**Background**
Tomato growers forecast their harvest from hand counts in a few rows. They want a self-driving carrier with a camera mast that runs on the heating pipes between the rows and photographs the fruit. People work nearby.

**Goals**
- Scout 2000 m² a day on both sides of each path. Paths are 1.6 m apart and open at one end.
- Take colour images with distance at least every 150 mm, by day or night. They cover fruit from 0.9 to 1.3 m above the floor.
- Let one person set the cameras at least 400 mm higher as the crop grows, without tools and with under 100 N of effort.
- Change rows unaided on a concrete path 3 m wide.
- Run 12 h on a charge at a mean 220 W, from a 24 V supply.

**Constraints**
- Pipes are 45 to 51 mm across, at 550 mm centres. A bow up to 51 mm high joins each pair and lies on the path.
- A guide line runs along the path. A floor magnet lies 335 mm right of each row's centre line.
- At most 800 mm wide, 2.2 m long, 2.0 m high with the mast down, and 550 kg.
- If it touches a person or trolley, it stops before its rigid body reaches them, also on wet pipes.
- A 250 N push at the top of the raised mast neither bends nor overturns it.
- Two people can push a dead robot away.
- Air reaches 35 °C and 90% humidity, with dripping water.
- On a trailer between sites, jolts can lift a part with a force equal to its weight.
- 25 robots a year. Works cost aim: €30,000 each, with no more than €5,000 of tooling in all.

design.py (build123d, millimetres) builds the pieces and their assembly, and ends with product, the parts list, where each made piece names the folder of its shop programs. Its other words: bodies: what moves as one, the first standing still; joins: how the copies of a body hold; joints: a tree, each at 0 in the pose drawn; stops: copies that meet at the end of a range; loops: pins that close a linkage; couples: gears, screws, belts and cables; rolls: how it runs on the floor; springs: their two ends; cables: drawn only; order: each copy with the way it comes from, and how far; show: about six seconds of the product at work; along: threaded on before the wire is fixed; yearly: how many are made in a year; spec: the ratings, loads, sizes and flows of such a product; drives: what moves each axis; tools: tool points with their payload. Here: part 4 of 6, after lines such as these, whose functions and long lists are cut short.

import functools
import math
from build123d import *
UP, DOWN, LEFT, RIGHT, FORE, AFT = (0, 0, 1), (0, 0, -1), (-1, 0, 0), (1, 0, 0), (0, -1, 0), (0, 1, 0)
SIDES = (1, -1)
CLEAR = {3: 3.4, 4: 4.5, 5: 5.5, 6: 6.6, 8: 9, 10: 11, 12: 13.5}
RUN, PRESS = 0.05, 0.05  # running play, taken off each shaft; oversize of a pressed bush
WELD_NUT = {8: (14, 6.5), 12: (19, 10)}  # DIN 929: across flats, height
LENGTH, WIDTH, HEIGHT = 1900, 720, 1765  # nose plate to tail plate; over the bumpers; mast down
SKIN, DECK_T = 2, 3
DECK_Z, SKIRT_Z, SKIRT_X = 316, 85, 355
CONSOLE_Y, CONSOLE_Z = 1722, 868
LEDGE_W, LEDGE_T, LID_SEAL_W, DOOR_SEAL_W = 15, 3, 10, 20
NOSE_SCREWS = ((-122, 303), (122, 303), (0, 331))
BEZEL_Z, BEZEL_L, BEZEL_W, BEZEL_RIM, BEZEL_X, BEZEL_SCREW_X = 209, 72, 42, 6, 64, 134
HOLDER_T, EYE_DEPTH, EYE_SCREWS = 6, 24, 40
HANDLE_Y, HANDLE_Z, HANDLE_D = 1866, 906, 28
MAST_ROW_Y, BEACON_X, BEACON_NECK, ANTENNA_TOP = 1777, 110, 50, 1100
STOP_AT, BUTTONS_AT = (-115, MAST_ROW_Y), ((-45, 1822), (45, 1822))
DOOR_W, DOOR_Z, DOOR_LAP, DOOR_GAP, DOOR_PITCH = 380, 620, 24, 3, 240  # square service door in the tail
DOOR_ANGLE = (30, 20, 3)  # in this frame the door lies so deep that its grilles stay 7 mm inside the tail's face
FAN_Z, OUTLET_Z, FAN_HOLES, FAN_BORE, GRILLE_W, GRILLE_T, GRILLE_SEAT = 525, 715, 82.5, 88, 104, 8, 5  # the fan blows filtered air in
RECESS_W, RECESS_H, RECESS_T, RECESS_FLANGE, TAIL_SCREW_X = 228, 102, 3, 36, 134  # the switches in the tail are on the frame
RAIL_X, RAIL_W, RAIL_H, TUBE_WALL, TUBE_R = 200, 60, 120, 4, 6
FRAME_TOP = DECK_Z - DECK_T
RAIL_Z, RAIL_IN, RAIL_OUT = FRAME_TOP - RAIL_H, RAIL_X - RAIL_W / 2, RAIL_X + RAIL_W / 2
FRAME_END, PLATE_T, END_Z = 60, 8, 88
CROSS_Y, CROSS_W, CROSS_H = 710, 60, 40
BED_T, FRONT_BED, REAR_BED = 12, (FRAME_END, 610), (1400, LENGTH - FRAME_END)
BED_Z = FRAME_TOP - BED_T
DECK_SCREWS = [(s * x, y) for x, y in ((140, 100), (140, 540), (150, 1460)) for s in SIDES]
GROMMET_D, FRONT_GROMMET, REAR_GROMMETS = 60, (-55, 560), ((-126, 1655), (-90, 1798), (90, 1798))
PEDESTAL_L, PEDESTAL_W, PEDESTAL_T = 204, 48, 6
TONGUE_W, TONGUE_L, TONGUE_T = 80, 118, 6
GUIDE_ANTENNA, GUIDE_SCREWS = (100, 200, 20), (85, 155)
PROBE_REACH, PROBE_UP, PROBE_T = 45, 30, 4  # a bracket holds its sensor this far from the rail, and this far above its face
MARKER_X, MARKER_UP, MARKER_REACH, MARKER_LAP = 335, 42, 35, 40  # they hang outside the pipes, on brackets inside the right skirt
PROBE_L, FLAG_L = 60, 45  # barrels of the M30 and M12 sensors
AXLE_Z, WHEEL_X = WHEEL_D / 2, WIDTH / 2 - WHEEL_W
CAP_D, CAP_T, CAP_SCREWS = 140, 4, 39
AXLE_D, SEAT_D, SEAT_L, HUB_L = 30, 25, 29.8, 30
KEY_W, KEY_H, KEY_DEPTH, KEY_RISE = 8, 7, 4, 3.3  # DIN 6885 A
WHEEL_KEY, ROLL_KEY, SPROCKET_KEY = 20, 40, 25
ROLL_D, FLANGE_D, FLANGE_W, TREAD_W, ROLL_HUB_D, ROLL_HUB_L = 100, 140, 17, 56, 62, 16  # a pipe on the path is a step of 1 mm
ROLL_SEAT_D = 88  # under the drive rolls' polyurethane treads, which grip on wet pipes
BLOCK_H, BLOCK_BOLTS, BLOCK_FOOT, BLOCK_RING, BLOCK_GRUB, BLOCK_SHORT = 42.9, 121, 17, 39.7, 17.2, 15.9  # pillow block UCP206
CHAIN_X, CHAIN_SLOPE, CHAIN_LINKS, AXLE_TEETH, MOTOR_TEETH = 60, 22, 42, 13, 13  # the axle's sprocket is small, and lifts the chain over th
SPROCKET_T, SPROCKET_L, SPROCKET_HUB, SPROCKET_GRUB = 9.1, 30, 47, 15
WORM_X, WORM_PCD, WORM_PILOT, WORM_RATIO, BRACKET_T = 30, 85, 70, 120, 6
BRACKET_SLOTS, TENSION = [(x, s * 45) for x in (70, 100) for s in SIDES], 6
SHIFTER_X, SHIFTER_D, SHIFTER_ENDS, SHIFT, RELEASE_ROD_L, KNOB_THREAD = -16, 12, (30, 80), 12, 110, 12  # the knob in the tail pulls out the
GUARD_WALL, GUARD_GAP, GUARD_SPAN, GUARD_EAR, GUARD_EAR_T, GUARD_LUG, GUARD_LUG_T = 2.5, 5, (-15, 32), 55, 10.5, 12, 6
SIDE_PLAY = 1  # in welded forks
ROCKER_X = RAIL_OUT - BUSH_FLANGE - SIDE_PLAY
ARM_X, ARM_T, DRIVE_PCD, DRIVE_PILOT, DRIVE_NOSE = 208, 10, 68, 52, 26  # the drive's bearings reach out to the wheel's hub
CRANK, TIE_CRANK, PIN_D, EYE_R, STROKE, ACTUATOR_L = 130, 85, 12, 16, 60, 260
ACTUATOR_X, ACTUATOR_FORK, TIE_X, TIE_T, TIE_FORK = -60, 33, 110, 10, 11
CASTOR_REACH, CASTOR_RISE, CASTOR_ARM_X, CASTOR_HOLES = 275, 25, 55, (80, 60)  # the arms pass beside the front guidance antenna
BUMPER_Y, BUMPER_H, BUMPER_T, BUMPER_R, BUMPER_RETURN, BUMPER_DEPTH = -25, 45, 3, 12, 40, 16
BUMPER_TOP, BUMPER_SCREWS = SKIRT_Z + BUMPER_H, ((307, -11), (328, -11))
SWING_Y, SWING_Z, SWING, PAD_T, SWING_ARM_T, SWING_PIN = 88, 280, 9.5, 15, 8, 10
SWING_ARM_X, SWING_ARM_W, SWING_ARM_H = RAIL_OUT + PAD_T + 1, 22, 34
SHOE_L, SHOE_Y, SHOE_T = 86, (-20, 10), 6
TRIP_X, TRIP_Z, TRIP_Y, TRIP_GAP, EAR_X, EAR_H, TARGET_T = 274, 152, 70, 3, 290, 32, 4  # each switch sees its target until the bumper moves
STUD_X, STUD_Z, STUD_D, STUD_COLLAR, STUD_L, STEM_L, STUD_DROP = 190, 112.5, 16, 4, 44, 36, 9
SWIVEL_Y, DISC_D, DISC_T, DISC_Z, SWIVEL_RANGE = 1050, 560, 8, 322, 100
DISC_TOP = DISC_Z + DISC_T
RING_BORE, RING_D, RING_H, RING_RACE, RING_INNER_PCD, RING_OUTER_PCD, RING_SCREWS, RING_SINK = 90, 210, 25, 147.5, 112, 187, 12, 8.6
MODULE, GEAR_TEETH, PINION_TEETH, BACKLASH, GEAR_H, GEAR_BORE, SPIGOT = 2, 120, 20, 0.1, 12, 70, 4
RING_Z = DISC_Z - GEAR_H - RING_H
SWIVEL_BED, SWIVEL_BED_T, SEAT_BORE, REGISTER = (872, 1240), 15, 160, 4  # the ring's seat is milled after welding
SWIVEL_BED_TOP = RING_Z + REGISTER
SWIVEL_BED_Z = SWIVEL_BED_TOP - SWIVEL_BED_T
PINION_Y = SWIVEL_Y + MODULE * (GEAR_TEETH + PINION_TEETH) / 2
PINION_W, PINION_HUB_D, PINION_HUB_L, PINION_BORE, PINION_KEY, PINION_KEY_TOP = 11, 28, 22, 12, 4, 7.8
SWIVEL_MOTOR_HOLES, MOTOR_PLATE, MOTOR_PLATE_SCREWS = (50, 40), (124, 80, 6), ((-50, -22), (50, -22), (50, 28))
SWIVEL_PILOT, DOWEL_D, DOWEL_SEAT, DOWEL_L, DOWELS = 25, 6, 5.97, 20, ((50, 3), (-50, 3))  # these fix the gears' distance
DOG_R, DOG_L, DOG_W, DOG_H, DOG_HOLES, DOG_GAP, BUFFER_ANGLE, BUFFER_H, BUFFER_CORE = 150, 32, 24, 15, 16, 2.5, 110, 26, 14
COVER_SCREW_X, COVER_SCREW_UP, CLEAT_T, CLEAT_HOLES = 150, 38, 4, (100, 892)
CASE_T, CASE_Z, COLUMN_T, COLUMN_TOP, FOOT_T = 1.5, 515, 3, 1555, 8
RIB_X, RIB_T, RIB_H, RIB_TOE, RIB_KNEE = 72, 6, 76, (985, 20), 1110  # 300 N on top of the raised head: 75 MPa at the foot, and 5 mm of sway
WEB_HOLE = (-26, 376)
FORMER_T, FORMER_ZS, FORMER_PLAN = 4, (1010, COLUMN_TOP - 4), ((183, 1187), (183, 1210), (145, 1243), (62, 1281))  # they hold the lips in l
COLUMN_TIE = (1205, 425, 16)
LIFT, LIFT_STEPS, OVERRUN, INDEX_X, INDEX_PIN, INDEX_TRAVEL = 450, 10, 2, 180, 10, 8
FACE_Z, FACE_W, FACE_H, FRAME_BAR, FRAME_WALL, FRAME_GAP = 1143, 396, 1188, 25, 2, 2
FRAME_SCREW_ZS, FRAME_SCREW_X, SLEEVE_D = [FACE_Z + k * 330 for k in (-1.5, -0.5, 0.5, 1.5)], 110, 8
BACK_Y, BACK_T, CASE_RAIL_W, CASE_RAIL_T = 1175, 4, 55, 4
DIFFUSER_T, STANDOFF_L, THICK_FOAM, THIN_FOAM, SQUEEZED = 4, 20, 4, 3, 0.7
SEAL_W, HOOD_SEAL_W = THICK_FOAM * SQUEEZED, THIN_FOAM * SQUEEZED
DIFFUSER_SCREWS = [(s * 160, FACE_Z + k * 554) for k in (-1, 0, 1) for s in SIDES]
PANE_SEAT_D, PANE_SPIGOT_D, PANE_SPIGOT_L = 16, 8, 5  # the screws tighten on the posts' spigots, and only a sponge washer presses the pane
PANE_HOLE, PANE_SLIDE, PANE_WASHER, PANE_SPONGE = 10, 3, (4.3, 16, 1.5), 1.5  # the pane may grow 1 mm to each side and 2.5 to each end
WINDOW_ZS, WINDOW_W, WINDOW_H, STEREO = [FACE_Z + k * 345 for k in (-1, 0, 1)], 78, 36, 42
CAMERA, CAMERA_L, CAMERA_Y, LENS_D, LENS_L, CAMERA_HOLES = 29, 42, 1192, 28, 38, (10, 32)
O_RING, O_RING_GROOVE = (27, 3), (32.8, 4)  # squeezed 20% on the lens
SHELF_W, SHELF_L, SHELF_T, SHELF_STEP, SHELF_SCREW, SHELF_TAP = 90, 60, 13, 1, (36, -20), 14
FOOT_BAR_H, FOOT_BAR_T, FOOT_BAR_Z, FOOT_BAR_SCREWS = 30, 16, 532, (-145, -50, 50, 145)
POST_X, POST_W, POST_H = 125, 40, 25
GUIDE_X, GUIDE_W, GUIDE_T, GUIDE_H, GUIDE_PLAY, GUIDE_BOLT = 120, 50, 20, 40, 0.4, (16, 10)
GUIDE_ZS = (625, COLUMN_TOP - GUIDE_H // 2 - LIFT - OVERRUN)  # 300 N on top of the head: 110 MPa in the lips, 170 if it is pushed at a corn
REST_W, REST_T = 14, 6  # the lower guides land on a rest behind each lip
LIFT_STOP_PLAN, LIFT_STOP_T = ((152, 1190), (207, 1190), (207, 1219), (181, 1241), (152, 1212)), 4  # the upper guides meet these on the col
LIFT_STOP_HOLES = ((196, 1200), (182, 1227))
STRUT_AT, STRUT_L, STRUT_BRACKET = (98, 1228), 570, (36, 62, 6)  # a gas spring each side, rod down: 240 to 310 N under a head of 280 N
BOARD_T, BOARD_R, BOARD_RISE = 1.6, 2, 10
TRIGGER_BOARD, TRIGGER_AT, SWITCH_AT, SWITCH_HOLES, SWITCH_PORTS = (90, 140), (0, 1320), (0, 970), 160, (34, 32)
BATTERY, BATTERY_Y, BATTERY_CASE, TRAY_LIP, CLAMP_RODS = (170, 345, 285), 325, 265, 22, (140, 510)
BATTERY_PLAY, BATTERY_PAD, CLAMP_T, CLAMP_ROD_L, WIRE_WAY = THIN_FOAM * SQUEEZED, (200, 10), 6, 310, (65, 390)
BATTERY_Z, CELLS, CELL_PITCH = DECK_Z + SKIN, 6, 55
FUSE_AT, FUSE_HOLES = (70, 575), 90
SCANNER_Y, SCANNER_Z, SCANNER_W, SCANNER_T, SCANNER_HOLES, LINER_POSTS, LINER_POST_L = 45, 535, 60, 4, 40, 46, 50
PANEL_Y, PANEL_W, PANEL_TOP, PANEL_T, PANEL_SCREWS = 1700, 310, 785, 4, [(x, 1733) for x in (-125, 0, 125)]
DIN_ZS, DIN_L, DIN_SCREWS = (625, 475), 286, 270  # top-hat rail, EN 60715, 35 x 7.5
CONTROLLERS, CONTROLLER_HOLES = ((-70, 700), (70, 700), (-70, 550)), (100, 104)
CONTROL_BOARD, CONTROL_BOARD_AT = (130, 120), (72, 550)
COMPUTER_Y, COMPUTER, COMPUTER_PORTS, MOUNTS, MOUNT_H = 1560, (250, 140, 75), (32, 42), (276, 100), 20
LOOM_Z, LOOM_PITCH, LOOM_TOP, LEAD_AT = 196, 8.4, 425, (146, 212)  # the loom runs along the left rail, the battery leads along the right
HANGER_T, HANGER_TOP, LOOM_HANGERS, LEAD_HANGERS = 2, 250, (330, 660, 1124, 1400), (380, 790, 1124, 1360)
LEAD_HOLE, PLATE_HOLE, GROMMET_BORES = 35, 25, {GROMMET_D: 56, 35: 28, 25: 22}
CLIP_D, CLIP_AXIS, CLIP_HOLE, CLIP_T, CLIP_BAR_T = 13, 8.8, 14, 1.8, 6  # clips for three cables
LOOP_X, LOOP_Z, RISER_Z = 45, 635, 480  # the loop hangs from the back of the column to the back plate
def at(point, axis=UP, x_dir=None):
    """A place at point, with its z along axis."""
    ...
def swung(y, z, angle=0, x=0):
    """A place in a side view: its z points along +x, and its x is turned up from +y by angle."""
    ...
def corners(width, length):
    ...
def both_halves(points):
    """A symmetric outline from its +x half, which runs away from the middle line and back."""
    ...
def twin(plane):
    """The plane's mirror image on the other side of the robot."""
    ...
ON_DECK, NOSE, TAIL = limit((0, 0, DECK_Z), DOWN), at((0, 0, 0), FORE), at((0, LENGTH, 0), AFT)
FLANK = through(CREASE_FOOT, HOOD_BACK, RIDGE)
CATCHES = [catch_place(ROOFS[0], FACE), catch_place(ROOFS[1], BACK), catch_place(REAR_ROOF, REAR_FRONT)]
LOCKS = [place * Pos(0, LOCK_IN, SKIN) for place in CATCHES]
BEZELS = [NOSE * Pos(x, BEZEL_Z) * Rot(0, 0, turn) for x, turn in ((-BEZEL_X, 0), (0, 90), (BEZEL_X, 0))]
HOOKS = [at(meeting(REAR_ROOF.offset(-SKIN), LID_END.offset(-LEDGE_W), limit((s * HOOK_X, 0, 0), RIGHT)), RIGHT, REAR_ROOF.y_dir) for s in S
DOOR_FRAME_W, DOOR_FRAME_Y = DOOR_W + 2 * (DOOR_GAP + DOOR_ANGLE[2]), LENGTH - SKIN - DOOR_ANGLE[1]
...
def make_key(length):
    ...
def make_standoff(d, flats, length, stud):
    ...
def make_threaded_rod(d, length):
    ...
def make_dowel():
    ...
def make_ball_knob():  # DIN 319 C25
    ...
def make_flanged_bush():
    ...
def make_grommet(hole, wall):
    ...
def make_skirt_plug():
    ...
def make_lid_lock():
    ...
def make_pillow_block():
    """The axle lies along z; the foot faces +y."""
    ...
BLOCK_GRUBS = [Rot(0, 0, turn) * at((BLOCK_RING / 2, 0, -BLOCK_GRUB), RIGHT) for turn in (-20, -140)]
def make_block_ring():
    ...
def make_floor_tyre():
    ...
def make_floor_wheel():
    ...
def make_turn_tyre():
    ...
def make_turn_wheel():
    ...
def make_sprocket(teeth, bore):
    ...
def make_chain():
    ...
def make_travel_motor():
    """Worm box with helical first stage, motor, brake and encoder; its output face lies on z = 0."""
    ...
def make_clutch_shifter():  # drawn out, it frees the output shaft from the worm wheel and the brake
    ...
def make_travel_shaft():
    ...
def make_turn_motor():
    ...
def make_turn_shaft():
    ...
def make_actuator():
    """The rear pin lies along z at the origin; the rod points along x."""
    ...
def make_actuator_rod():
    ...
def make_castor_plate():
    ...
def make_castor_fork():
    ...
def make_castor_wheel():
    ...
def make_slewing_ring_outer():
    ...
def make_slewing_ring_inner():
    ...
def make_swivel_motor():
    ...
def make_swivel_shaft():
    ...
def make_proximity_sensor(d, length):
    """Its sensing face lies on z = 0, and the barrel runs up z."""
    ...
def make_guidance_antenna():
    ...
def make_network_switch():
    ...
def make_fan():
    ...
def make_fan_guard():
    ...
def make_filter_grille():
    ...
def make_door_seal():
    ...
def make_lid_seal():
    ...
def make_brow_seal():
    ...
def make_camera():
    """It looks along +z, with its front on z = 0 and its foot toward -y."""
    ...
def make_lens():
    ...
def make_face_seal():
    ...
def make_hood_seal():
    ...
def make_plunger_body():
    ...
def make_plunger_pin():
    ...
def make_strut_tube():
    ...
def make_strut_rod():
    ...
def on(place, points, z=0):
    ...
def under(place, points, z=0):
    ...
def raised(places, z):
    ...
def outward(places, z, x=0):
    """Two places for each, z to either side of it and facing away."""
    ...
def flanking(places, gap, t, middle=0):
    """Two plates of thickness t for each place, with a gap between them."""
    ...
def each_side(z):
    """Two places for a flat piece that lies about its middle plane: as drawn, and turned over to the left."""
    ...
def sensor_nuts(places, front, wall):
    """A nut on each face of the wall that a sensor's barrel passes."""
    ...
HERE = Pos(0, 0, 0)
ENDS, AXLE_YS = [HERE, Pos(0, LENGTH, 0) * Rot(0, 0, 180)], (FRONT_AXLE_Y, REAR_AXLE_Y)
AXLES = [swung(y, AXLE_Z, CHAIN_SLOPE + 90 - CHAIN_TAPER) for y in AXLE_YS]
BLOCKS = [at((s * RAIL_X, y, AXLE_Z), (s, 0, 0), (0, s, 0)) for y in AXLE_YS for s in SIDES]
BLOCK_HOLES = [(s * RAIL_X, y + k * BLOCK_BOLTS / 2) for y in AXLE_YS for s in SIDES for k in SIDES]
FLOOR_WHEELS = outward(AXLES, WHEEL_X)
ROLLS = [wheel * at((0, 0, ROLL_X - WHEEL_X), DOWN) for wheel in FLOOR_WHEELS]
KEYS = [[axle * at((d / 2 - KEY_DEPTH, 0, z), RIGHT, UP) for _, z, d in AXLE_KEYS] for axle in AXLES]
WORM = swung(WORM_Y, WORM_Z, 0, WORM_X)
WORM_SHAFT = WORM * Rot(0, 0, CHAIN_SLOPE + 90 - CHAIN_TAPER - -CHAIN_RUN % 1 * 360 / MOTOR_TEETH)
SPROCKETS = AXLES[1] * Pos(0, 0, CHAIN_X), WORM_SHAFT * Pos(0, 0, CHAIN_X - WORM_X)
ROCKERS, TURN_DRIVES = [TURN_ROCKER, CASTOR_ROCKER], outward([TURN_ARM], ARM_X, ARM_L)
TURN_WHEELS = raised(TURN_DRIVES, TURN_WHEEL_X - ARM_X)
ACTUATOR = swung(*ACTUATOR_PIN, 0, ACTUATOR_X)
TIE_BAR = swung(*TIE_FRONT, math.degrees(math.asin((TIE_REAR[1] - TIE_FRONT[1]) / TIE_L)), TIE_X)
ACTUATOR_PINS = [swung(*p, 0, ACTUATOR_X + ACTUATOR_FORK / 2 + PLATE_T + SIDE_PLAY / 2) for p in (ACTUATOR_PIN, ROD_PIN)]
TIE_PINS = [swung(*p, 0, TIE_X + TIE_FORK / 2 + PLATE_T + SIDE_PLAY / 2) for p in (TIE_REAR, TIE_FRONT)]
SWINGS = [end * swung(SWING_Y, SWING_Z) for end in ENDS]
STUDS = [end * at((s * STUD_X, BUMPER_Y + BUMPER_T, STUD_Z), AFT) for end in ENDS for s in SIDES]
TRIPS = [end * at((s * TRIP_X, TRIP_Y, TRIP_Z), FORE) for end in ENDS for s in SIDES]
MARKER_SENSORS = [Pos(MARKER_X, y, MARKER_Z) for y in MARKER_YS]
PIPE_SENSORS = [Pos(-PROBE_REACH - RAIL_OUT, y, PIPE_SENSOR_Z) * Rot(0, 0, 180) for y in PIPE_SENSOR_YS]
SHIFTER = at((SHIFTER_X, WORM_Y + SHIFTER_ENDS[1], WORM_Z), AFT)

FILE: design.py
SWIVEL, PINION = Pos(0, SWIVEL_Y, 0), Pos(0, PINION_Y, RING_Z + RING_H) * Rot(0, 0, 180 / PINION_TEETH)
FLAG_SENSORS = under(SWIVEL, SWIVEL_SENSORS, DISC_Z - DOG_H - DOG_GAP)
BACK_PLATE, DOOR = at((0, BACK_Y, 0), FORE), at((0, DOOR_FRAME_Y + DOOR_ANGLE[2] + HOOD_SEAL_W, DOOR_Z), AFT, LEFT)
DOOR_FRAME = [at((0, DOOR_FRAME_Y, DOOR_Z), AFT, LEFT) * Rot(0, 0, 90 * k) * Pos(0, -DOOR_FRAME_W / 2) for k in range(4)]
BEHIND = at((0, BEHIND_Y, 0), AFT, LEFT)
CAMERAS = on(BACK_PLATE, LENS_POINTS, BACK_Y - CAMERA_Y)
WINDOWS, PLUNGER = on(BACK_PLATE, [(0, z) for z in WINDOW_ZS]), BACK_PLATE * Pos(-INDEX_X, FOOT_BAR_Z, FOOT_BAR_T)
FAN_POINTS, OUTLET_POINTS = [shifted(corners(FAN_HOLES, FAN_HOLES), vent) for vent in DOOR_VENTS]
LINER_POINTS = [(s * LINER_POSTS, SCANNER_Y) for s in SIDES]
GUIDES = [at((s * GUIDE_X, BEHIND_Y, z), AFT, (s, 0, 0)) for z in GUIDE_ZS for s in SIDES]
HEAD_POSTS = [Pos(s * POST_X, BACK_Y - FOOT_BAR_T / 2, FOOT_BAR_Z - FOOT_BAR_H / 2) for s in SIDES]
BOARDS = (CONTROL_BOARD_PLACE, CONTROL_BOARD), (BEHIND * Pos(*TRIGGER_AT, BOARD_RISE), TRIGGER_BOARD)
BATTERY_TOP, ROD_POINTS = BATTERY_Z + BATTERY_CASE, [(0, y) for y in CLAMP_RODS]
STOP, BEACON, ANTENNA, *BUTTONS = on(HERE, [STOP_AT, (BEACON_X, MAST_ROW_Y), (0, MAST_ROW_Y), *BUTTONS_AT], CONSOLE_Z)
UPPER_RAIL, LOWER_RAIL = on(PANEL_BACK, [(0, z) for z in DIN_ZS])

MOTOR_SEAT, GUARD_BOLTS = Pos(0, PINION_Y, SWIVEL_BED_Z - MOTOR_PLATE[2]), [CHAIN_PLANE * at((x, -GUARD_LUG_T, 0), FORE) for x in GUARD_LUGS]
LOOM_PLATES, LEAD_PLATES = [at((0, y, 0), AFT, LEFT) for y in LOOM_HANGERS], [at((0, y, 0), FORE) for y in LEAD_HANGERS]
CLIP_BARS = [at((0, CLIP_BAR_Y, z), FORE) for z in (RISER_Z, LOOP_Z + LIFT / 2)]
CLIPS = [CLIP_BARS[k] * Rot(0, 0, turn) * Pos(CLIP_SCREW[0], 0) for k, turn in ((0, 180), (1, 180), (1, 0))] + under(BACK_PLATE, [CLIP_SCREW], -BACK_T)


def behind(*places, wall=SKIN):
    return [place * at((0, 0, -wall), DOWN) for place in places]


PLACES = {
    "Side rail": [at((s * RAIL_X, LENGTH / 2, RAIL_Z + RAIL_H / 2), FORE) for s in SIDES],
    "Cross tube": [swung(CROSS_Y, FRAME_TOP - CROSS_H / 2)],
    "End plate": [end * at((0, FRAME_END, 0), FORE) for end in ENDS],
    "Switch plate": [HERE],
    "Tail nut": behind(*TAIL_SCREWS, wall=SKIN + RECESS_T),
    "Front bed": [Pos(0, 0, BED_Z)],
    "Rear bed": [Pos(0, 0, BED_Z)],
    "Swivel bed": raised([SWIVEL], SWIVEL_BED_Z),
    "Axle pedestal": [at((s * RAIL_X, y, AXLE_Z + BLOCK_H), UP, AFT) for y in AXLE_YS for s in SIDES],
    "Rocker hanger": flanking(ROCKERS, 2 * RAIL_OUT, PLATE_T),
    "Bumper pad": flanking(SWINGS, 2 * RAIL_OUT, PAD_T),
    "Actuator lug": flanking([ACTUATOR], ACTUATOR_FORK, PLATE_T),
    "Antenna tongue": raised(ENDS, END_Z - TONGUE_T),
    "Probe bracket": PIPE_SENSORS,
    "Marker bracket": MARKER_SENSORS,
    "Loom hanger": LOOM_PLATES,
    "Lead hanger": LEAD_PLATES,
    "Loom grommet": [plate * Pos(-REAR_GROMMETS[0][0], LOOM_Z, HANGER_T) for plate in LOOM_PLATES],
    "Lead grommet": [plate * Pos(*LEAD_AT, HANGER_T) for plate in LEAD_PLATES],

    "Axle": AXLES,
    "Pillow block": BLOCKS,
    "Block ring": BLOCKS,
    "Block grub": [block_place * grub * Pos(0, 0, (AXLE_D - RUN - BLOCK_RING) / 2 + 6) for block_place in BLOCKS for grub in BLOCK_GRUBS],
    "Block washer": under(HERE, BLOCK_HOLES, AXLE_Z + BLOCK_H - BLOCK_FOOT),
    "Block bolt, thread lock": under(HERE, BLOCK_HOLES, AXLE_Z + BLOCK_H - BLOCK_FOOT - 6),
    "Block nut": on(HERE, BLOCK_HOLES, AXLE_Z + BLOCK_H + PEDESTAL_T),
    "Roll spacer": outward(AXLES, RAIL_X + BLOCK_SHORT),
    "Flanged roll": ROLLS[:2],
    "Drive roll": ROLLS[2:],
    "Roll tread": raised(ROLLS[2:], FLANGE_W),
    "Roll key": KEYS[0][2:4] + KEYS[1][2:4],
    "Roll grub": [roll * ROLL_GRUB * Pos(0, 0, (AXLE_D - RUN - ROLL_HUB_D) / 2 + 16) for roll in ROLLS],
    "Wheel key": KEYS[0][:2] + KEYS[1][:2],
    "Floor wheel": FLOOR_WHEELS,
    "Floor tyre": FLOOR_WHEELS,
    "Hub cap": raised(FLOOR_WHEELS, HUB_L),
    "Hub cap screw, thread lock": [p for wheel in FLOOR_WHEELS for p in on(wheel, CAP_HOLES, HUB_L + CAP_T)],
    "Wheel washer": raised(TURN_WHEELS, HUB_L),
    "Wheel screw, thread lock": raised(FLOOR_WHEELS + TURN_WHEELS, HUB_L + CAP_T),
    "Sprocket key": KEYS[1][4:],
    "Axle sprocket": SPROCKETS[:1],
    "Motor sprocket": SPROCKETS[1:],
    "Sprocket grub": [place * at((d / 2 - KEY_DEPTH + KEY_H + 8, 0, SPROCKET_GRUB), RIGHT) for place, d in zip(SPROCKETS, (AXLE_D, SEAT_D))],
    "Chain": [CHAIN_PLANE],
    "Drive bracket": [WORM],
    "Travel motor": [WORM],
    "Travel motor shaft": [WORM_SHAFT],
    "Clutch shifter": [SHIFTER],
    "Release rod": raised([SHIFTER], RELEASE_ROD_L - KNOB_THREAD + 1),
    "Release knob": raised([SHIFTER], RELEASE_ROD_L - 2 * KNOB_THREAD + 2),
    "Travel motor screw, thread lock": on(WORM, WORM_HOLES, BRACKET_T),
    "Bracket washer": under(HERE, shifted(BRACKET_SLOTS, (0, WORM_Y)), BED_Z - BRACKET_T),
    "Bracket screw, thread lock": under(HERE, shifted(BRACKET_SLOTS, (0, WORM_Y)), BED_Z - BRACKET_T - 1.6),
    "Upper chain guard": [CHAIN_PLANE],
    "Lower chain guard": [CHAIN_PLANE],
    "Guard screw": GUARD_SCREWS,
    "Guard bolt": GUARD_BOLTS,
    "Guard nut": [bolt * at((0, 0, -2 * GUARD_LUG_T), DOWN) for bolt in GUARD_BOLTS],

    "Rocker tube": ROCKERS,
    "Rocker bush": outward(ROCKERS, ROCKER_X),
    "Pivot shaft": ROCKERS,
    "Pivot washer": outward(ROCKERS, PIVOT_END),
    "Pivot screw, thread lock": outward(ROCKERS, PIVOT_END + 2),
    "Wheel arm": flanking([TURN_ARM], 2 * ARM_X, ARM_T),
    "Long crank": flanking([TURN_CRANK], ACTUATOR_FORK, PLATE_T, ACTUATOR_X) + flanking([CASTOR_CRANK], TIE_FORK, PLATE_T, TIE_X),
    "Short crank": flanking([TURN_CRANK], TIE_FORK, PLATE_T, TIE_X),
    "Turn motor": TURN_DRIVES,
    "Turn motor shaft": TURN_DRIVES,
    "Turn motor screw, thread lock": [p for drive in TURN_DRIVES for p in on(drive, DRIVE_HOLES, ARM_T)],
    "Turn wheel": TURN_WHEELS,
    "Turn tyre": TURN_WHEELS,
    "Castor arm": flanking([CASTOR_ARM], 2 * CASTOR_ARM_X, PLATE_T),
    "Castor seat": [CASTOR_SEAT],
    "Castor plate": [CASTOR_SEAT],
    "Castor fork": [CASTOR_SEAT],
    "Castor wheel": [CASTOR_SEAT],
    "Castor bolt": on(CASTOR_SEAT, corners(*CASTOR_HOLES), PLATE_T),
    "Castor nut": under(CASTOR_SEAT, corners(*CASTOR_HOLES), -3),
    "Lift actuator": [ACTUATOR],
    "Actuator rod": [ACTUATOR],
    "Actuator pin": ACTUATOR_PINS,
    "Tie bar": [TIE_BAR],
    "Tie bush": on(TIE_BAR, [(0, 0), (TIE_L, 0)], -TIE_T / 2),
    "Tie pin": TIE_PINS,
    "Pin clip": [pin * Pos(0, 0, -fork - 2 * PLATE_T - SIDE_PLAY - 1.12) * Rot(0, 0, 90)
                 for pins, fork in ((ACTUATOR_PINS, ACTUATOR_FORK), (TIE_PINS, TIE_FORK)) for pin in pins],

    "Bumper bar": raised(ENDS, SKIRT_Z),
    "Bumper plate": [end * Pos(0, 0, SKIRT_Z + z) for end in ENDS for z in (0, BUMPER_H - BUMPER_T)],
    "Bumper arm": flanking(SWINGS, 2 * SWING_ARM_X, SWING_ARM_T),
    "Bumper stud": STUDS,
    "Bumper spring": raised(STUDS, STUD_COLLAR),
    "Bumper shoe": [end * at((s * (SWING_ARM_X + SWING_ARM_T), 0, BUMPER_TOP - BUMPER_T - SHOE_T / 2), (0, 0, s), (s, 0, 0)) for end in ENDS for s in SIDES],
    "Switch target": [end * at((s * (SWING_ARM_X + SWING_ARM_T), TRIP_Y + TRIP_GAP, TRIP_Z), AFT, (s, 0, 0)) for end in ENDS for s in SIDES],
    "Bumper screw, thread lock": [end * Pos(s * x, y, BUMPER_TOP) for end in ENDS for s in SIDES for x, y in BUMPER_SCREWS],
    "Bumper pivot screw, thread lock": outward(SWINGS, RAIL_OUT + PAD_T),
    "Bumper switch": TRIPS,
    "Switch nut": sensor_nuts(TRIPS, TRIP_Y - FRAME_END, PLATE_T),
    "Marker sensor": MARKER_SENSORS,
    "Marker sensor nut": sensor_nuts(MARKER_SENSORS, MARKER_UP, PROBE_T),
    "Rail sensor": PIPE_SENSORS,
    "Rail sensor nut": sensor_nuts(PIPE_SENSORS, PROBE_UP, PROBE_T),
    "Guidance antenna": raised(ENDS, END_Z - TONGUE_T),
    "Guidance screw": [p for end in ENDS for p in under(end, [(0, y) for y in GUIDE_SCREWS], END_Z - TONGUE_T - GUIDE_ANTENNA[2] + 6)],

    "Slewing ring outer": raised([SWIVEL], RING_Z),
    "Slewing ring inner": raised([SWIVEL], RING_Z),
    "Ring screw": on(SWIVEL, RING_OUTER, RING_Z + RING_H - RING_SINK),
    "Motor plate": [MOTOR_SEAT],
    "Motor dowel": on(MOTOR_SEAT, DOWELS),
    "Motor plate washer": under(MOTOR_SEAT, MOTOR_PLATE_SCREWS),
    "Motor plate screw": under(MOTOR_SEAT, MOTOR_PLATE_SCREWS, -1.6),
    "Swivel motor": [MOTOR_SEAT],
    "Swivel motor shaft": raised([PINION], SWIVEL_BED_Z - MOTOR_PLATE[2] - RING_Z - RING_H),
    "Swivel motor screw, thread lock": on(MOTOR_SEAT, corners(*SWIVEL_MOTOR_HOLES), MOTOR_PLATE[2]),
    "Swivel pinion": [PINION],
    "Pinion grub": [PINION * PINION_GRUB * Pos(0, 0, PINION_KEY_TOP - 0.3 + 6 - PINION_HUB_D / 2)],
    "Swivel sensor": FLAG_SENSORS,
    "Swivel sensor nut": sensor_nuts(FLAG_SENSORS, DISC_Z - DOG_H - DOG_GAP - SWIVEL_BED_TOP, SWIVEL_BED_T),
    "Swivel buffer": on(SWIVEL, BUFFER_POINTS, SWIVEL_BED_TOP + 1),
    "Buffer core": on(SWIVEL, BUFFER_POINTS, SWIVEL_BED_TOP),
    "Buffer screw": on(SWIVEL, BUFFER_POINTS, SWIVEL_BED_TOP + BUFFER_H),
    "Swivel gear": raised([SWIVEL], RING_Z + RING_H),
    "Swivel disc": raised([SWIVEL], DISC_Z),
    "Disc screw": on(SWIVEL, RING_INNER, COLUMN_Z),
    "Swivel dog": [Pos(0, SWIVEL_Y - DOG_R, DISC_Z)],
    "Dog screw, thread lock": on(HERE, DOG_SCREWS, DISC_TOP),
    "Cover cleat": [HERE],
    "Cleat screw": on(HERE, CLEAT_SCREWS, DISC_TOP + CLEAT_T),
    "Cleat nut": [place * at((0, 0, -SKIN - CLEAT_T), DOWN) for place in COVER_SCREWS],
    "Swivel cover": [HERE],
    "Cover screw": COVER_SCREWS,
    "Network switch": on(BEHIND, [SWITCH_AT]),
    "Network switch screw, thread lock": on(BEHIND, SWITCH_SCREWS, 2),
    "Control board": [BOARDS[0][0]],
    "Trigger board": [BOARDS[1][0]],
    "Board post": [p for place, size in BOARDS for p in on(place, board_holes(size), -BOARD_RISE)],
    "Board screw": [p for place, size in BOARDS for p in on(place, board_holes(size), BOARD_T)],

    "Mast foot": [Pos(0, 0, DISC_TOP)],
    "Column right": [HERE],
    "Column left": [HERE],
    "Foot rib": flanking([swung(0, COLUMN_Z)], 2 * RIB_X, RIB_T),
    "Foot web": [at((0, LIP_Y, 0), FORE)],
    "Web grommet": [at((WEB_HOLE[0], LIP_Y, WEB_HOLE[1]), FORE)],
    "Column former": [Pos(0, 0, z) for z in FORMER_ZS],
    "Guide rest": each_side(GUIDE_ZS[0] - GUIDE_H / 2 - OVERRUN - REST_T / 2),
    "Lift stop": each_side(COLUMN_TOP + LIFT_STOP_T / 2),
    "Lift stop screw, thread lock": on(HERE, both_halves(LIFT_STOP_HOLES), COLUMN_TOP + LIFT_STOP_T),
    "Column tie": [swung(*COLUMN_TIE[:2])],
    "Tie screw": TIE_SCREWS,
    "Clip bar": CLIP_BARS,
    "Cable clip": CLIPS,
    "Clip washer": raised(CLIPS[:3], CLIP_T),
    "Clip screw": raised(CLIPS[:3], CLIP_T + 1),
    "Clip bolt": on(BACK_PLATE, [CLIP_SCREW]),
    "Clip nut": raised(CLIPS[3:], CLIP_T),
    "Gas spring tube": on(HERE, STRUTS, COLUMN_Z),
    "Gas spring rod": on(HERE, STRUTS, COLUMN_Z),
    "Strut bracket": [Pos(x, BEHIND_Y, STRUT_Z) for x, _ in STRUTS],
    "Strut screw, thread lock": on(BACK_PLATE, STRUT_SCREWS),
    "Strut nut": on(HERE, STRUTS, STRUT_Z + STRUT_BRACKET[2]),
    "Back plate": [BACK_PLATE],
    "Guide block": GUIDES,
    "Guide washer": on(BACK_PLATE, GUIDE_BOLTS),
    "Guide bolt, thread lock": on(BACK_PLATE, GUIDE_BOLTS, 1),
    "Guide nut": [guide * Pos(GUIDE_BOLT[0], 0, GUIDE_T) for guide in GUIDES],
    "Foot bar": on(BACK_PLATE, [(0, FOOT_BAR_Z)]),
    "Foot bar screw": under(BACK_PLATE, [(x, FOOT_BAR_Z) for x in FOOT_BAR_SCREWS], -BACK_T),
    "Head post": HEAD_POSTS,
    "Post screw, thread lock": behind(*HEAD_POSTS, wall=POST_H),
    "Index plunger": [PLUNGER],
    "Plunger pin": [PLUNGER],
    "Camera shelf": [Pos(0, BEHIND_Y, z - CAMERA / 2) for z in WINDOW_ZS],
    "Camera": CAMERAS,
    "Camera lens": CAMERAS,
    "Camera screw": [camera * at((0, 1 - CAMERA / 2 - SHELF_T, -z), FORE) for camera in CAMERAS for z in CAMERA_HOLES],
    "Lens hood": WINDOWS,
    "Lens O-ring": on(BACK_PLATE, LENS_POINTS, O_RING_GROOVE[1] / 2),
    "Hood seal": raised(WINDOWS, STANDOFF_L),
    "Lens hood screw": on(BACK_PLATE, SHELF_SCREWS, 3),
    "Flash strip": [BACK_PLATE * Pos(x, z) * Rot(0, 0, 180 * (z < FACE_Z)) for x, z in STRIPS],
    "Strip screw": on(BACK_PLATE, STRIP_SCREWS, BOARD_T),
    "Strip grommet": on(BACK_PLATE, STRIP_GROMMETS),
    "Diffuser post": on(BACK_PLATE, DIFFUSER_SCREWS),
    "Diffuser post screw, thread lock": under(BACK_PLATE, DIFFUSER_SCREWS, -BACK_T),
    "Diffuser": raised([BACK_PLATE], STANDOFF_L),
    "Face seal": on(BACK_PLATE, [(0, FACE_Z)], STANDOFF_L),
    "Sponge washer": on(BACK_PLATE, DIFFUSER_SCREWS, STANDOFF_L + DIFFUSER_T),
    "Diffuser washer": on(BACK_PLATE, DIFFUSER_SCREWS, PANE_POST_L),
    "Diffuser screw": on(BACK_PLATE, DIFFUSER_SCREWS, PANE_POST_L + PANE_WASHER[2]),
    "Case right": [HERE],
    "Case left": [HERE],
    "Case cap": [Pos(0, 0, CASE_TOP)],
    "Case brow": [HERE],
    "Brow seal": [Pos(0, BACK_Y - FRAME_BAR + 2 + LID_SEAL_W / 2, FACE_TOP)],
    "Case rail": [at((s * (CASE_X - CASE_T), BEHIND_Y + CASE_RAIL_T / 2, FACE_Z), (0, -s, 0), (s, 0, 0)) for s in SIDES],
    "Case screw": CASE_SCREWS,
    "Frame stile": [BACK_PLATE * Pos(s * FRAME_X, FACE_Z) * Rot(0, 0, -s * 90) for s in SIDES],
    "Frame transom": [BACK_PLATE * Pos(0, FACE_Z + s * (FACE_H - FRAME_BAR) / 2) * Rot(0, 0, 90 - s * 90) for s in SIDES],
    "Frame sleeve": on(BACK_PLATE, STILE_SCREWS + TRANSOM_SCREWS),
    "Stile screw": on(BACK_PLATE, STILE_SCREWS, FRAME_BAR),
    "Transom screw": on(BACK_PLATE, TRANSOM_SCREWS, FRAME_BAR),

    "Deck": [HERE],
    "Nose plate": [HERE],
    "Tail plate": [HERE],
    "Hood face": [HERE],
    "Hood brow": [HERE],
    "Hood side": [Location(FLANK.offset(-SKIN / 2)), Location(twin(FLANK.offset(-SKIN / 2))) * Rot(180, 0, 0)],
    "Hood back": [HERE],
    "Rear side right": [HERE],
    "Rear side left": [HERE],
    "Rear hood front": [HERE],
    "Console": [HERE],
    "Lid catch": CATCHES,
    "Lid ledge": [HERE],
    "Lid seal": [HERE],
    "Skirt plug": PLUGS,
    "Deck collar": raised([SWIVEL], DECK_Z),
    "Battery tray": [Pos(0, BATTERY_Y, DECK_Z)],
    "Front lid": [HERE],
    "Rear lid": [HERE],
    "Lid hook": HOOKS,
    "Lid lock": LOCKS,
    "Deck washer": on(HERE, DECK_SCREWS, DECK_Z),
    "Deck screw": on(HERE, DECK_SCREWS, DECK_Z + 1.6),
    "Tail washer": TAIL_SCREWS,
    "Tail screw": raised(TAIL_SCREWS, 1.6),
    "Bed grommet": on(HERE, [FRONT_GROMMET, *REAR_GROMMETS], FRAME_TOP),
    "Handle": [swung(HANDLE_Y, HANDLE_Z)],
    "Handle screw": HANDLE_SCREWS,
    "Door frame": DOOR_FRAME,
    "Door nut": [p for bar in DOOR_FRAME for p in under(bar, DOOR_FRAME_HOLES)],
    "Service door": [DOOR],
    "Door seal": [DOOR],
    "Door screw": on(DOOR, DOOR_HOLES, SKIN),
    "Filter grille": on(DOOR, DOOR_VENTS, SKIN),
    "Fan": under(DOOR, DOOR_VENTS[:1]),
    "Fan screw": on(DOOR, FAN_POINTS, SKIN + GRILLE_SEAT),
    "Outlet screw": on(DOOR, OUTLET_POINTS, SKIN + GRILLE_SEAT),
    "Fan guard": under(DOOR, DOOR_VENTS[:1], -25),
    "Fan nut": under(DOOR, FAN_POINTS, -26.6) + under(DOOR, OUTLET_POINTS),
    "Sensor holder": on(NOSE, [(0, BEZEL_Z)]),
    "Holder screw": on(NOSE, [(s * BEZEL_SCREW_X, BEZEL_Z) for s in SIDES]),
    "Holder nut": under(NOSE, [(s * BEZEL_SCREW_X, BEZEL_Z) for s in SIDES], -SKIN - HOLDER_T),
    "Nose sensor": raised(BEZELS, -EYE_DEPTH),
    "Nose sensor screw": [p for bezel in BEZELS for p in under(bezel, [(s * EYE_SCREWS / 2, 0) for s in SIDES], -EYE_DEPTH - 4)],
    "Scanner bracket": [HERE],
    "Nose nut": under(NOSE, NOSE_SCREWS, -SKIN - SCANNER_T),
    "Nose screw": on(NOSE, NOSE_SCREWS),
    "Laser scanner": [Pos(0, SCANNER_Y, SCANNER_Z)],
    "Scanner screw": under(HERE, [(s * SCANNER_HOLES / 2, SCANNER_Y) for s in SIDES], SCANNER_Z - SCANNER_T),
    "Liner post": on(HERE, LINER_POINTS, SCANNER_Z),
    "Slot liner": [HERE],
    "Liner screw": on(HERE, LINER_POINTS, SCANNER_Z + LINER_POST_L + SKIN),

    "Battery pad": [Pos(0, BATTERY_Y, DECK_Z + 15) * Rot(0, 0, 90 * k) * at((0, reach + BATTERY_PLAY, 0), FORE)
                    for k, reach in enumerate([BATTERY[1] / 2, BATTERY[0]] * 2)],
    "Battery": [Pos(s * BATTERY[0] / 2, BATTERY_Y, BATTERY_Z) * Rot(0, 0, 90 + s * 90) for s in SIDES],
    "Clamp rod": on(HERE, ROD_POINTS, BED_Z + CLAMP_ROD_L),
    "Battery clamp": [Pos(0, BATTERY_Y, BATTERY_TOP)],
    "Clamp nut": on(HERE, ROD_POINTS, BATTERY_TOP + CLAMP_T),
    "Main fuse": [Pos(*FUSE_AT, DECK_Z)],
    "Fuse screw": on(HERE, FUSE_SCREWS, DECK_Z + 6),
    "Computer mount": on(HERE, MOUNT_POINTS, FRAME_TOP),
    "Computer": [Pos(0, COMPUTER_Y, FRAME_TOP + MOUNT_H)],
    "Computer screw": on(HERE, MOUNT_POINTS, FRAME_TOP + MOUNT_H + 3),
    "Control panel": [HERE],
    "Panel screw": on(HERE, PANEL_SCREWS, FRAME_TOP + PANEL_T),
    "Panel grommet": on(PANEL_FRONT, [(s * WIRE_WAY[0], WIRE_WAY[1]) for s in SIDES]),
    "Motor controller": on(PANEL_FRONT, CONTROLLERS),
    "Controller screw": on(PANEL_FRONT, CONTROLLER_SCREWS, 4),
    "DIN rail": [UPPER_RAIL, LOWER_RAIL],
    "DIN rail screw": on(PANEL_BACK, RAIL_SCREWS, 1),
    "Safety controller": on(UPPER_RAIL, [(-103, 0)]),
    "Contactor": on(UPPER_RAIL, [(-56, 0), (-10, 0)]),
    "Converter": on(UPPER_RAIL, [(35, 0)]),
    "Wi-Fi router": on(UPPER_RAIL, [(80, 0)]),
    "Circuit breakers": on(LOWER_RAIL, [(28, 0), (83, 0)]),
    "Terminal block": on(LOWER_RAIL, [(-55, 0)]),

    "Emergency stop": [STOP],
    "Stop button": [STOP],
    "Push button": [*BUTTONS, BRAKE_RELEASE],
    "Beacon base": [BEACON],
    "Beacon lens": [BEACON],
    "Beacon cap": [BEACON],
    "Wi-Fi antenna": [ANTENNA],
    "Main switch": [MAIN_SWITCH],
    "Charge socket": [CHARGE_SOCKET],
    "Panel nut": behind(STOP, BEACON, *BUTTONS) + behind(MAIN_SWITCH, BRAKE_RELEASE, wall=RECESS_T),
    "Antenna nut": behind(ANTENNA),
    "Socket nut": behind(CHARGE_SOCKET, wall=RECESS_T),
}


def placed(piece, name):
    return [place * piece for place in PLACES[name]]


if __name__ == "__main__":
    assembly = Compound(children=[
        *placed(make_side_rail(), "Side rail"),  # Side rail
        *placed(make_cross_tube(), "Cross tube"),  # Cross tube
        *placed(make_end_plate(), "End plate"),  # End plate
        *placed(make_switch_plate(), "Switch plate"),  # Switch plate
        *placed(make_thin_nut(8, *WELD_NUT[8]), "Tail nut"),  # Tail nut
        *placed(make_front_bed(), "Front bed"),  # Front bed
        *placed(make_rear_bed(), "Rear bed"),  # Rear bed
        *placed(make_swivel_bed(), "Swivel bed"),  # Swivel bed
        *placed(make_axle_pedestal(), "Axle pedestal"),  # Axle pedestal
        *placed(make_rocker_hanger(), "Rocker hanger"),  # Rocker hanger
        *placed(make_bumper_pad(), "Bumper pad"),  # Bumper pad
        *placed(make_actuator_lug(), "Actuator lug"),  # Actuator lug
        *placed(make_antenna_tongue(), "Antenna tongue"),  # Antenna tongue
        *placed(make_probe_bracket(), "Probe bracket"),  # Probe bracket
        *placed(make_marker_bracket(), "Marker bracket"),  # Marker bracket
        *placed(make_loom_hanger(), "Loom hanger"),  # Loom hanger
        *placed(make_lead_hanger(), "Lead hanger"),  # Lead hanger
        *placed(make_grommet(GROMMET_D, HANGER_T), "Loom grommet"),  # Loom grommet
        *placed(make_grommet(LEAD_HOLE, HANGER_T), "Lead grommet"),  # Lead grommet
        *placed(make_axle(), "Axle"),  # Axle
        *placed(make_pillow_block(), "Pillow block"),  # Pillow block
        *placed(make_block_ring(), "Block ring"),  # Block ring
        *placed(make_set_screw(6, 6), "Block grub"),  # Block grub
        *placed(make_ring(13, 30, 6), "Block washer"),  # Block washer
        *placed(make_cap_screw(12, 50), "Block bolt, thread lock"),  # Block bolt, thread lock
        *placed(make_thin_nut(12, *WELD_NUT[12]), "Block nut"),  # Block nut
        *placed(make_roll_spacer(), "Roll spacer"),  # Roll spacer
        *placed(make_flanged_roll(), "Flanged roll"),  # Flanged roll
        *placed(make_drive_roll(), "Drive roll"),  # Drive roll
        *placed(make_ring(ROLL_SEAT_D, ROLL_D, TREAD_W), "Roll tread"),  # Roll tread
        *placed(make_key(ROLL_KEY), "Roll key"),  # Roll key
        *placed(make_set_screw(8, 16), "Roll grub"),  # Roll grub
        *placed(make_key(WHEEL_KEY), "Wheel key"),  # Wheel key
        *placed(make_floor_wheel(), "Floor wheel"),  # Floor wheel
        *placed(make_floor_tyre(), "Floor tyre"),  # Floor tyre
        *placed(make_hub_cap(), "Hub cap"),  # Hub cap
        *placed(make_button_screw(5, 12), "Hub cap screw, thread lock"),  # Hub cap screw, thread lock
        *placed(make_ring(10.5, 28, 4), "Wheel washer"),  # Wheel washer
        *placed(make_button_screw(10, 20), "Wheel screw, thread lock"),  # Wheel screw, thread lock
        *placed(make_key(SPROCKET_KEY), "Sprocket key"),  # Sprocket key
        *placed(make_sprocket(AXLE_TEETH, AXLE_D), "Axle sprocket"),  # Axle sprocket
        *placed(make_sprocket(MOTOR_TEETH, SEAT_D), "Motor sprocket"),  # Motor sprocket
        *placed(make_set_screw(6, 8), "Sprocket grub"),  # Sprocket grub
        *placed(make_chain(), "Chain"),  # Chain
        *placed(make_drive_bracket(), "Drive bracket"),  # Drive bracket
        *placed(make_travel_motor(), "Travel motor"),  # Travel motor
        *placed(make_travel_shaft(), "Travel motor shaft"),  # Travel motor shaft
        *placed(make_clutch_shifter(), "Clutch shifter"),  # Clutch shifter
        *placed(make_threaded_rod(6, RELEASE_ROD_L), "Release rod"),  # Release rod
        *placed(make_ball_knob(), "Release knob"),  # Release knob
        *placed(make_cap_screw(8, 16), "Travel motor screw, thread lock"),  # Travel motor screw, thread lock
        *placed(make_ring(8.4, 16, 1.6), "Bracket washer"),  # Bracket washer
        *placed(make_cap_screw(8, 16), "Bracket screw, thread lock"),  # Bracket screw, thread lock
        *placed(make_upper_chain_guard(), "Upper chain guard"),  # Upper chain guard
        *placed(make_lower_chain_guard(), "Lower chain guard"),  # Lower chain guard
        *placed(make_cap_screw(5, 16), "Guard screw"),  # Guard screw
        *placed(make_cap_screw(5, 20), "Guard bolt"),  # Guard bolt
        *placed(make_lock_nut(5), "Guard nut"),  # Guard nut
        *placed(make_rocker_tube(), "Rocker tube"),  # Rocker tube
        *placed(make_flanged_bush(), "Rocker bush"),  # Rocker bush
        *placed(make_pivot_shaft(), "Pivot shaft"),  # Pivot shaft
        *placed(make_ring(8.4, 24, 2), "Pivot washer"),  # Pivot washer
        *placed(make_button_screw(8, 16), "Pivot screw, thread lock"),  # Pivot screw, thread lock
        *placed(make_wheel_arm(), "Wheel arm"),  # Wheel arm
        *placed(make_long_crank(), "Long crank"),  # Long crank
        *placed(make_short_crank(), "Short crank"),  # Short crank
        *placed(make_turn_motor(), "Turn motor"),  # Turn motor
        *placed(make_turn_shaft(), "Turn motor shaft"),  # Turn motor shaft
        *placed(make_cap_screw(6, 20), "Turn motor screw, thread lock"),  # Turn motor screw, thread lock
        *placed(make_turn_wheel(), "Turn wheel"),  # Turn wheel
        *placed(make_turn_tyre(), "Turn tyre"),  # Turn tyre
        *placed(make_castor_arm(), "Castor arm"),  # Castor arm
        *placed(make_castor_seat(), "Castor seat"),  # Castor seat
        *placed(make_castor_plate(), "Castor plate"),  # Castor plate
        *placed(make_castor_fork(), "Castor fork"),  # Castor fork
        *placed(make_castor_wheel(), "Castor wheel"),  # Castor wheel
        *placed(make_cap_screw(8, 25), "Castor bolt"),  # Castor bolt
        *placed(make_lock_nut(8), "Castor nut"),  # Castor nut
        *placed(make_actuator(), "Lift actuator"),  # Lift actuator
        *placed(make_actuator_rod(), "Actuator rod"),  # Actuator rod
        *placed(make_actuator_pin(), "Actuator pin"),  # Actuator pin
        *placed(make_tie_bar(), "Tie bar"),  # Tie bar
        *placed(make_ring(PIN_D, PIN_D + 2 + PRESS, TIE_T), "Tie bush"),  # Tie bush
        *placed(make_tie_pin(), "Tie pin"),  # Tie pin
        *placed(make_e_clip(), "Pin clip"),  # Pin clip
        *placed(make_bumper_bar(), "Bumper bar"),  # Bumper bar
        *placed(make_bumper_plate(), "Bumper plate"),  # Bumper plate
        *placed(make_bumper_arm(), "Bumper arm"),  # Bumper arm
        *placed(make_bumper_stud(), "Bumper stud"),  # Bumper stud
        *placed(make_bumper_spring(), "Bumper spring"),  # Bumper spring
        *placed(make_bumper_shoe(), "Bumper shoe"),  # Bumper shoe
        *placed(make_switch_target(), "Switch target"),  # Switch target
        *placed(make_button_screw(6, 10), "Bumper screw, thread lock"),  # Bumper screw, thread lock
        *placed(make_shoulder_screw(), "Bumper pivot screw, thread lock"),  # Bumper pivot screw, thread lock
        *placed(make_proximity_sensor(12, FLAG_L), "Bumper switch"),  # Bumper switch
        *placed(make_thin_nut(12, 17, 4), "Switch nut"),  # Switch nut
        *placed(make_proximity_sensor(30, PROBE_L), "Marker sensor"),  # Marker sensor
        *placed(make_thin_nut(30, 36, 5), "Marker sensor nut"),  # Marker sensor nut
        *placed(make_proximity_sensor(30, PROBE_L), "Rail sensor"),  # Rail sensor
        *placed(make_thin_nut(30, 36, 5), "Rail sensor nut"),  # Rail sensor nut
        *placed(make_guidance_antenna(), "Guidance antenna"),  # Guidance antenna
        *placed(make_cap_screw(5, 20), "Guidance screw"),  # Guidance screw
        *placed(make_slewing_ring_outer(), "Slewing ring outer"),  # Slewing ring outer
        *placed(make_slewing_ring_inner(), "Slewing ring inner"),  # Slewing ring inner
        *placed(make_cap_screw(8, 25), "Ring screw"),  # Ring screw
        *placed(make_motor_plate(), "Motor plate"),  # Motor plate
        *placed(make_dowel(), "Motor dowel"),  # Motor dowel
        *placed(make_ring(6.4, 12, 1.6), "Motor plate washer"),  # Motor plate washer
        *placed(make_cap_screw(6, 16), "Motor plate screw"),  # Motor plate screw
        *placed(make_swivel_motor(), "Swivel motor"),  # Swivel motor
        *placed(make_swivel_shaft(), "Swivel motor shaft"),  # Swivel motor shaft
        *placed(make_cap_screw(5, 16), "Swivel motor screw, thread lock"),  # Swivel motor screw, thread lock
        *placed(make_swivel_pinion(), "Swivel pinion"),  # Swivel pinion
        *placed(make_set_screw(5, 6), "Pinion grub"),  # Pinion grub
        *placed(make_proximity_sensor(12, FLAG_L), "Swivel sensor"),  # Swivel sensor
        *placed(make_thin_nut(12, 17, 4), "Swivel sensor nut"),  # Swivel sensor nut
        *placed(make_ring(BUFFER_CORE, 22, BUFFER_H - 2), "Swivel buffer"),  # Swivel buffer
        *placed(make_ring(8.4, BUFFER_CORE, BUFFER_H), "Buffer core"),  # Buffer core
        *placed(make_button_screw(8, 40), "Buffer screw"),  # Buffer screw
        *placed(make_swivel_gear(), "Swivel gear"),  # Swivel gear
        *placed(make_swivel_disc(), "Swivel disc"),  # Swivel disc
        *placed(make_cap_screw(8, 45), "Disc screw"),  # Disc screw
        *placed(make_swivel_dog(), "Swivel dog"),  # Swivel dog
        *placed(make_cap_screw(5, 20), "Dog screw, thread lock"),  # Dog screw, thread lock
        *placed(make_cover_cleat(), "Cover cleat"),  # Cover cleat
        *placed(make_cap_screw(6, 12), "Cleat screw"),  # Cleat screw
        *placed(make_clinch_nut(8), "Cleat nut"),  # Cleat nut
        *placed(make_swivel_cover(), "Swivel cover"),  # Swivel cover
        *placed(make_button_screw(8, 12), "Cover screw"),  # Cover screw
        *placed(make_network_switch(), "Network switch"),  # Network switch
        *placed(make_button_screw(4, 8), "Network switch screw, thread lock"),  # Network switch screw, thread lock
        *placed(make_control_board(), "Control board"),  # Control board
        *placed(make_trigger_board(), "Trigger board"),  # Trigger board
        *placed(make_standoff(3, 5.5, BOARD_RISE, 6), "Board post"),  # Board post
        *placed(make_button_screw(3, 6), "Board screw"),  # Board screw
        *placed(make_mast_foot(), "Mast foot"),  # Mast foot
        *placed(make_column_right(), "Column right"),  # Column right
        *placed(make_column_left(), "Column left"),  # Column left
        *placed(make_foot_rib(), "Foot rib"),  # Foot rib
        *placed(make_foot_web(), "Foot web"),  # Foot web
        *placed(make_grommet(LEAD_HOLE, RIB_T), "Web grommet"),  # Web grommet
        *placed(make_column_former(), "Column former"),  # Column former
        *placed(make_guide_rest(), "Guide rest"),  # Guide rest
        *placed(make_lift_stop(), "Lift stop"),  # Lift stop
        *placed(make_button_screw(5, 10), "Lift stop screw, thread lock"),  # Lift stop screw, thread lock
        *placed(make_column_tie(), "Column tie"),  # Column tie
        *placed(make_button_screw(6, 16), "Tie screw"),  # Tie screw
        *placed(make_clip_bar(), "Clip bar"),  # Clip bar
        *placed(make_p_clip(), "Cable clip"),  # Cable clip
        *placed(make_ring(5.3, 10, 1), "Clip washer"),  # Clip washer
        *placed(make_button_screw(5, 8), "Clip screw"),  # Clip screw
        *placed(make_button_screw(5, 12), "Clip bolt"),  # Clip bolt
        *placed(make_lock_nut(5), "Clip nut"),  # Clip nut
        *placed(make_strut_tube(), "Gas spring tube"),  # Gas spring tube
        *placed(make_strut_rod(), "Gas spring rod"),  # Gas spring rod
        *placed(make_strut_bracket(), "Strut bracket"),  # Strut bracket
        *placed(make_button_screw(6, 10), "Strut screw, thread lock"),  # Strut screw, thread lock
        *placed(make_lock_nut(8), "Strut nut"),  # Strut nut
        *placed(make_back_plate(), "Back plate"),  # Back plate
        *placed(make_guide_block(), "Guide block"),  # Guide block
        *placed(make_button_screw(5, 30), "Guide bolt, thread lock"),  # Guide bolt, thread lock
        *placed(make_ring(5.3, 10, 1), "Guide washer"),  # Guide washer
        *placed(make_guide_nut(), "Guide nut"),  # Guide nut
        *placed(make_foot_bar(), "Foot bar"),  # Foot bar
        *placed(make_button_screw(6, 16), "Foot bar screw"),  # Foot bar screw
        *placed(make_head_post(), "Head post"),  # Head post
        *placed(make_button_screw(6, 40), "Post screw, thread lock"),  # Post screw, thread lock
        *placed(make_plunger_body(), "Index plunger"),  # Index plunger
        *placed(make_plunger_pin(), "Plunger pin"),  # Plunger pin
        *placed(make_camera_shelf(), "Camera shelf"),  # Camera shelf
        *placed(make_camera(), "Camera"),  # Camera
        *placed(make_lens(), "Camera lens"),  # Camera lens
        *placed(make_cap_screw(3, 16), "Camera screw"),  # Camera screw
        *placed(make_lens_hood(), "Lens hood"),  # Lens hood
        *placed(make_o_ring(), "Lens O-ring"),  # Lens O-ring
        *placed(make_hood_seal(), "Hood seal"),  # Hood seal
        *placed(make_button_screw(4, 16), "Lens hood screw"),  # Lens hood screw
        *placed(make_flash_strip(), "Flash strip"),  # Flash strip
        *placed(make_button_screw(3, 6), "Strip screw"),  # Strip screw
        *placed(make_grommet(PLATE_HOLE, BACK_T), "Strip grommet"),  # Strip grommet
        *placed(make_diffuser_post(), "Diffuser post"),  # Diffuser post
        *placed(make_button_screw(4, 12), "Diffuser post screw, thread lock"),  # Diffuser post screw, thread lock
        *placed(make_diffuser(), "Diffuser"),  # Diffuser
        *placed(make_face_seal(), "Face seal"),  # Face seal
        *placed(make_ring(PANE_SPIGOT_D, PANE_WASHER[1], PANE_SPONGE), "Sponge washer"),  # Sponge washer
        *placed(make_ring(*PANE_WASHER), "Diffuser washer"),  # Diffuser washer
        *placed(make_button_screw(4, 10), "Diffuser screw"),  # Diffuser screw
        *placed(make_case_right(), "Case right"),  # Case right
        *placed(make_case_left(), "Case left"),  # Case left
        *placed(make_case_cap(), "Case cap"),  # Case cap
        *placed(make_case_brow(), "Case brow"),  # Case brow
        *placed(make_brow_seal(), "Brow seal"),  # Brow seal
        *placed(make_case_rail(), "Case rail"),  # Case rail
        *placed(make_button_screw(6, 16), "Case screw"),  # Case screw
        *placed(make_frame_stile(), "Frame stile"),  # Frame stile
        *placed(make_frame_transom(), "Frame transom"),  # Frame transom
        *placed(make_ring(CLEAR[4], SLEEVE_D - 0.2, FRAME_BAR - FRAME_WALL), "Frame sleeve"),  # Frame sleeve
        *placed(make_button_screw(4, 35), "Stile screw"),  # Stile screw
        *placed(make_button_screw(4, 30), "Transom screw"),  # Transom screw
        *placed(make_deck(), "Deck"),  # Deck
        *placed(make_nose_plate(), "Nose plate"),  # Nose plate
        *placed(make_tail_plate(), "Tail plate"),  # Tail plate
        *placed(make_hood_face(), "Hood face"),  # Hood face
        *placed(make_hood_brow(), "Hood brow"),  # Hood brow
        *placed(make_hood_side(), "Hood side"),  # Hood side
        *placed(make_hood_back(), "Hood back"),  # Hood back
        *placed(make_rear_side_right(), "Rear side right"),  # Rear side right
        *placed(make_rear_side_left(), "Rear side left"),  # Rear side left
        *placed(make_rear_hood_front(), "Rear hood front"),  # Rear hood front
        *placed(make_console(), "Console"),  # Console
        *placed(make_lid_catch(), "Lid catch"),  # Lid catch
        *placed(make_lid_ledge(), "Lid ledge"),  # Lid ledge
        *placed(make_lid_seal(), "Lid seal"),  # Lid seal
        *placed(make_skirt_plug(), "Skirt plug"),  # Skirt plug
        *placed(make_deck_collar(), "Deck collar"),  # Deck collar
        *placed(make_battery_tray(), "Battery tray"),  # Battery tray
        *placed(make_front_lid(), "Front lid"),  # Front lid
        *placed(make_rear_lid(), "Rear lid"),  # Rear lid
        *placed(make_lid_hook(), "Lid hook"),  # Lid hook
        *placed(make_lid_lock(), "Lid lock"),  # Lid lock
        *placed(make_ring(8.4, 16, 1.6), "Deck washer"),  # Deck washer
        *placed(make_button_screw(8, 16), "Deck screw"),  # Deck screw
        *placed(make_ring(8.4, 16, 1.6), "Tail washer"),  # Tail washer
        *placed(make_button_screw(8, 16), "Tail screw"),  # Tail screw
        *placed(make_grommet(GROMMET_D, BED_T), "Bed grommet"),  # Bed grommet
        *placed(make_handle(), "Handle"),  # Handle
        *placed(make_button_screw(6, 16), "Handle screw"),  # Handle screw
        *placed(make_door_frame(), "Door frame"),  # Door frame
        *placed(make_clinch_nut(5), "Door nut"),  # Door nut
        *placed(make_service_door(), "Service door"),  # Service door
        *placed(make_door_seal(), "Door seal"),  # Door seal
        *placed(make_button_screw(5, 12), "Door screw"),  # Door screw
        *placed(make_filter_grille(), "Filter grille"),  # Filter grille
        *placed(make_fan(), "Fan"),  # Fan
        *placed(make_button_screw(4, 40), "Fan screw"),  # Fan screw
        *placed(make_button_screw(4, 16), "Outlet screw"),  # Outlet screw
        *placed(make_fan_guard(), "Fan guard"),  # Fan guard
        *placed(make_lock_nut(4), "Fan nut"),  # Fan nut
        *placed(make_sensor_holder(), "Sensor holder"),  # Sensor holder
        *placed(make_button_screw(8, 20), "Holder screw"),  # Holder screw
        *placed(make_lock_nut(8), "Holder nut"),  # Holder nut
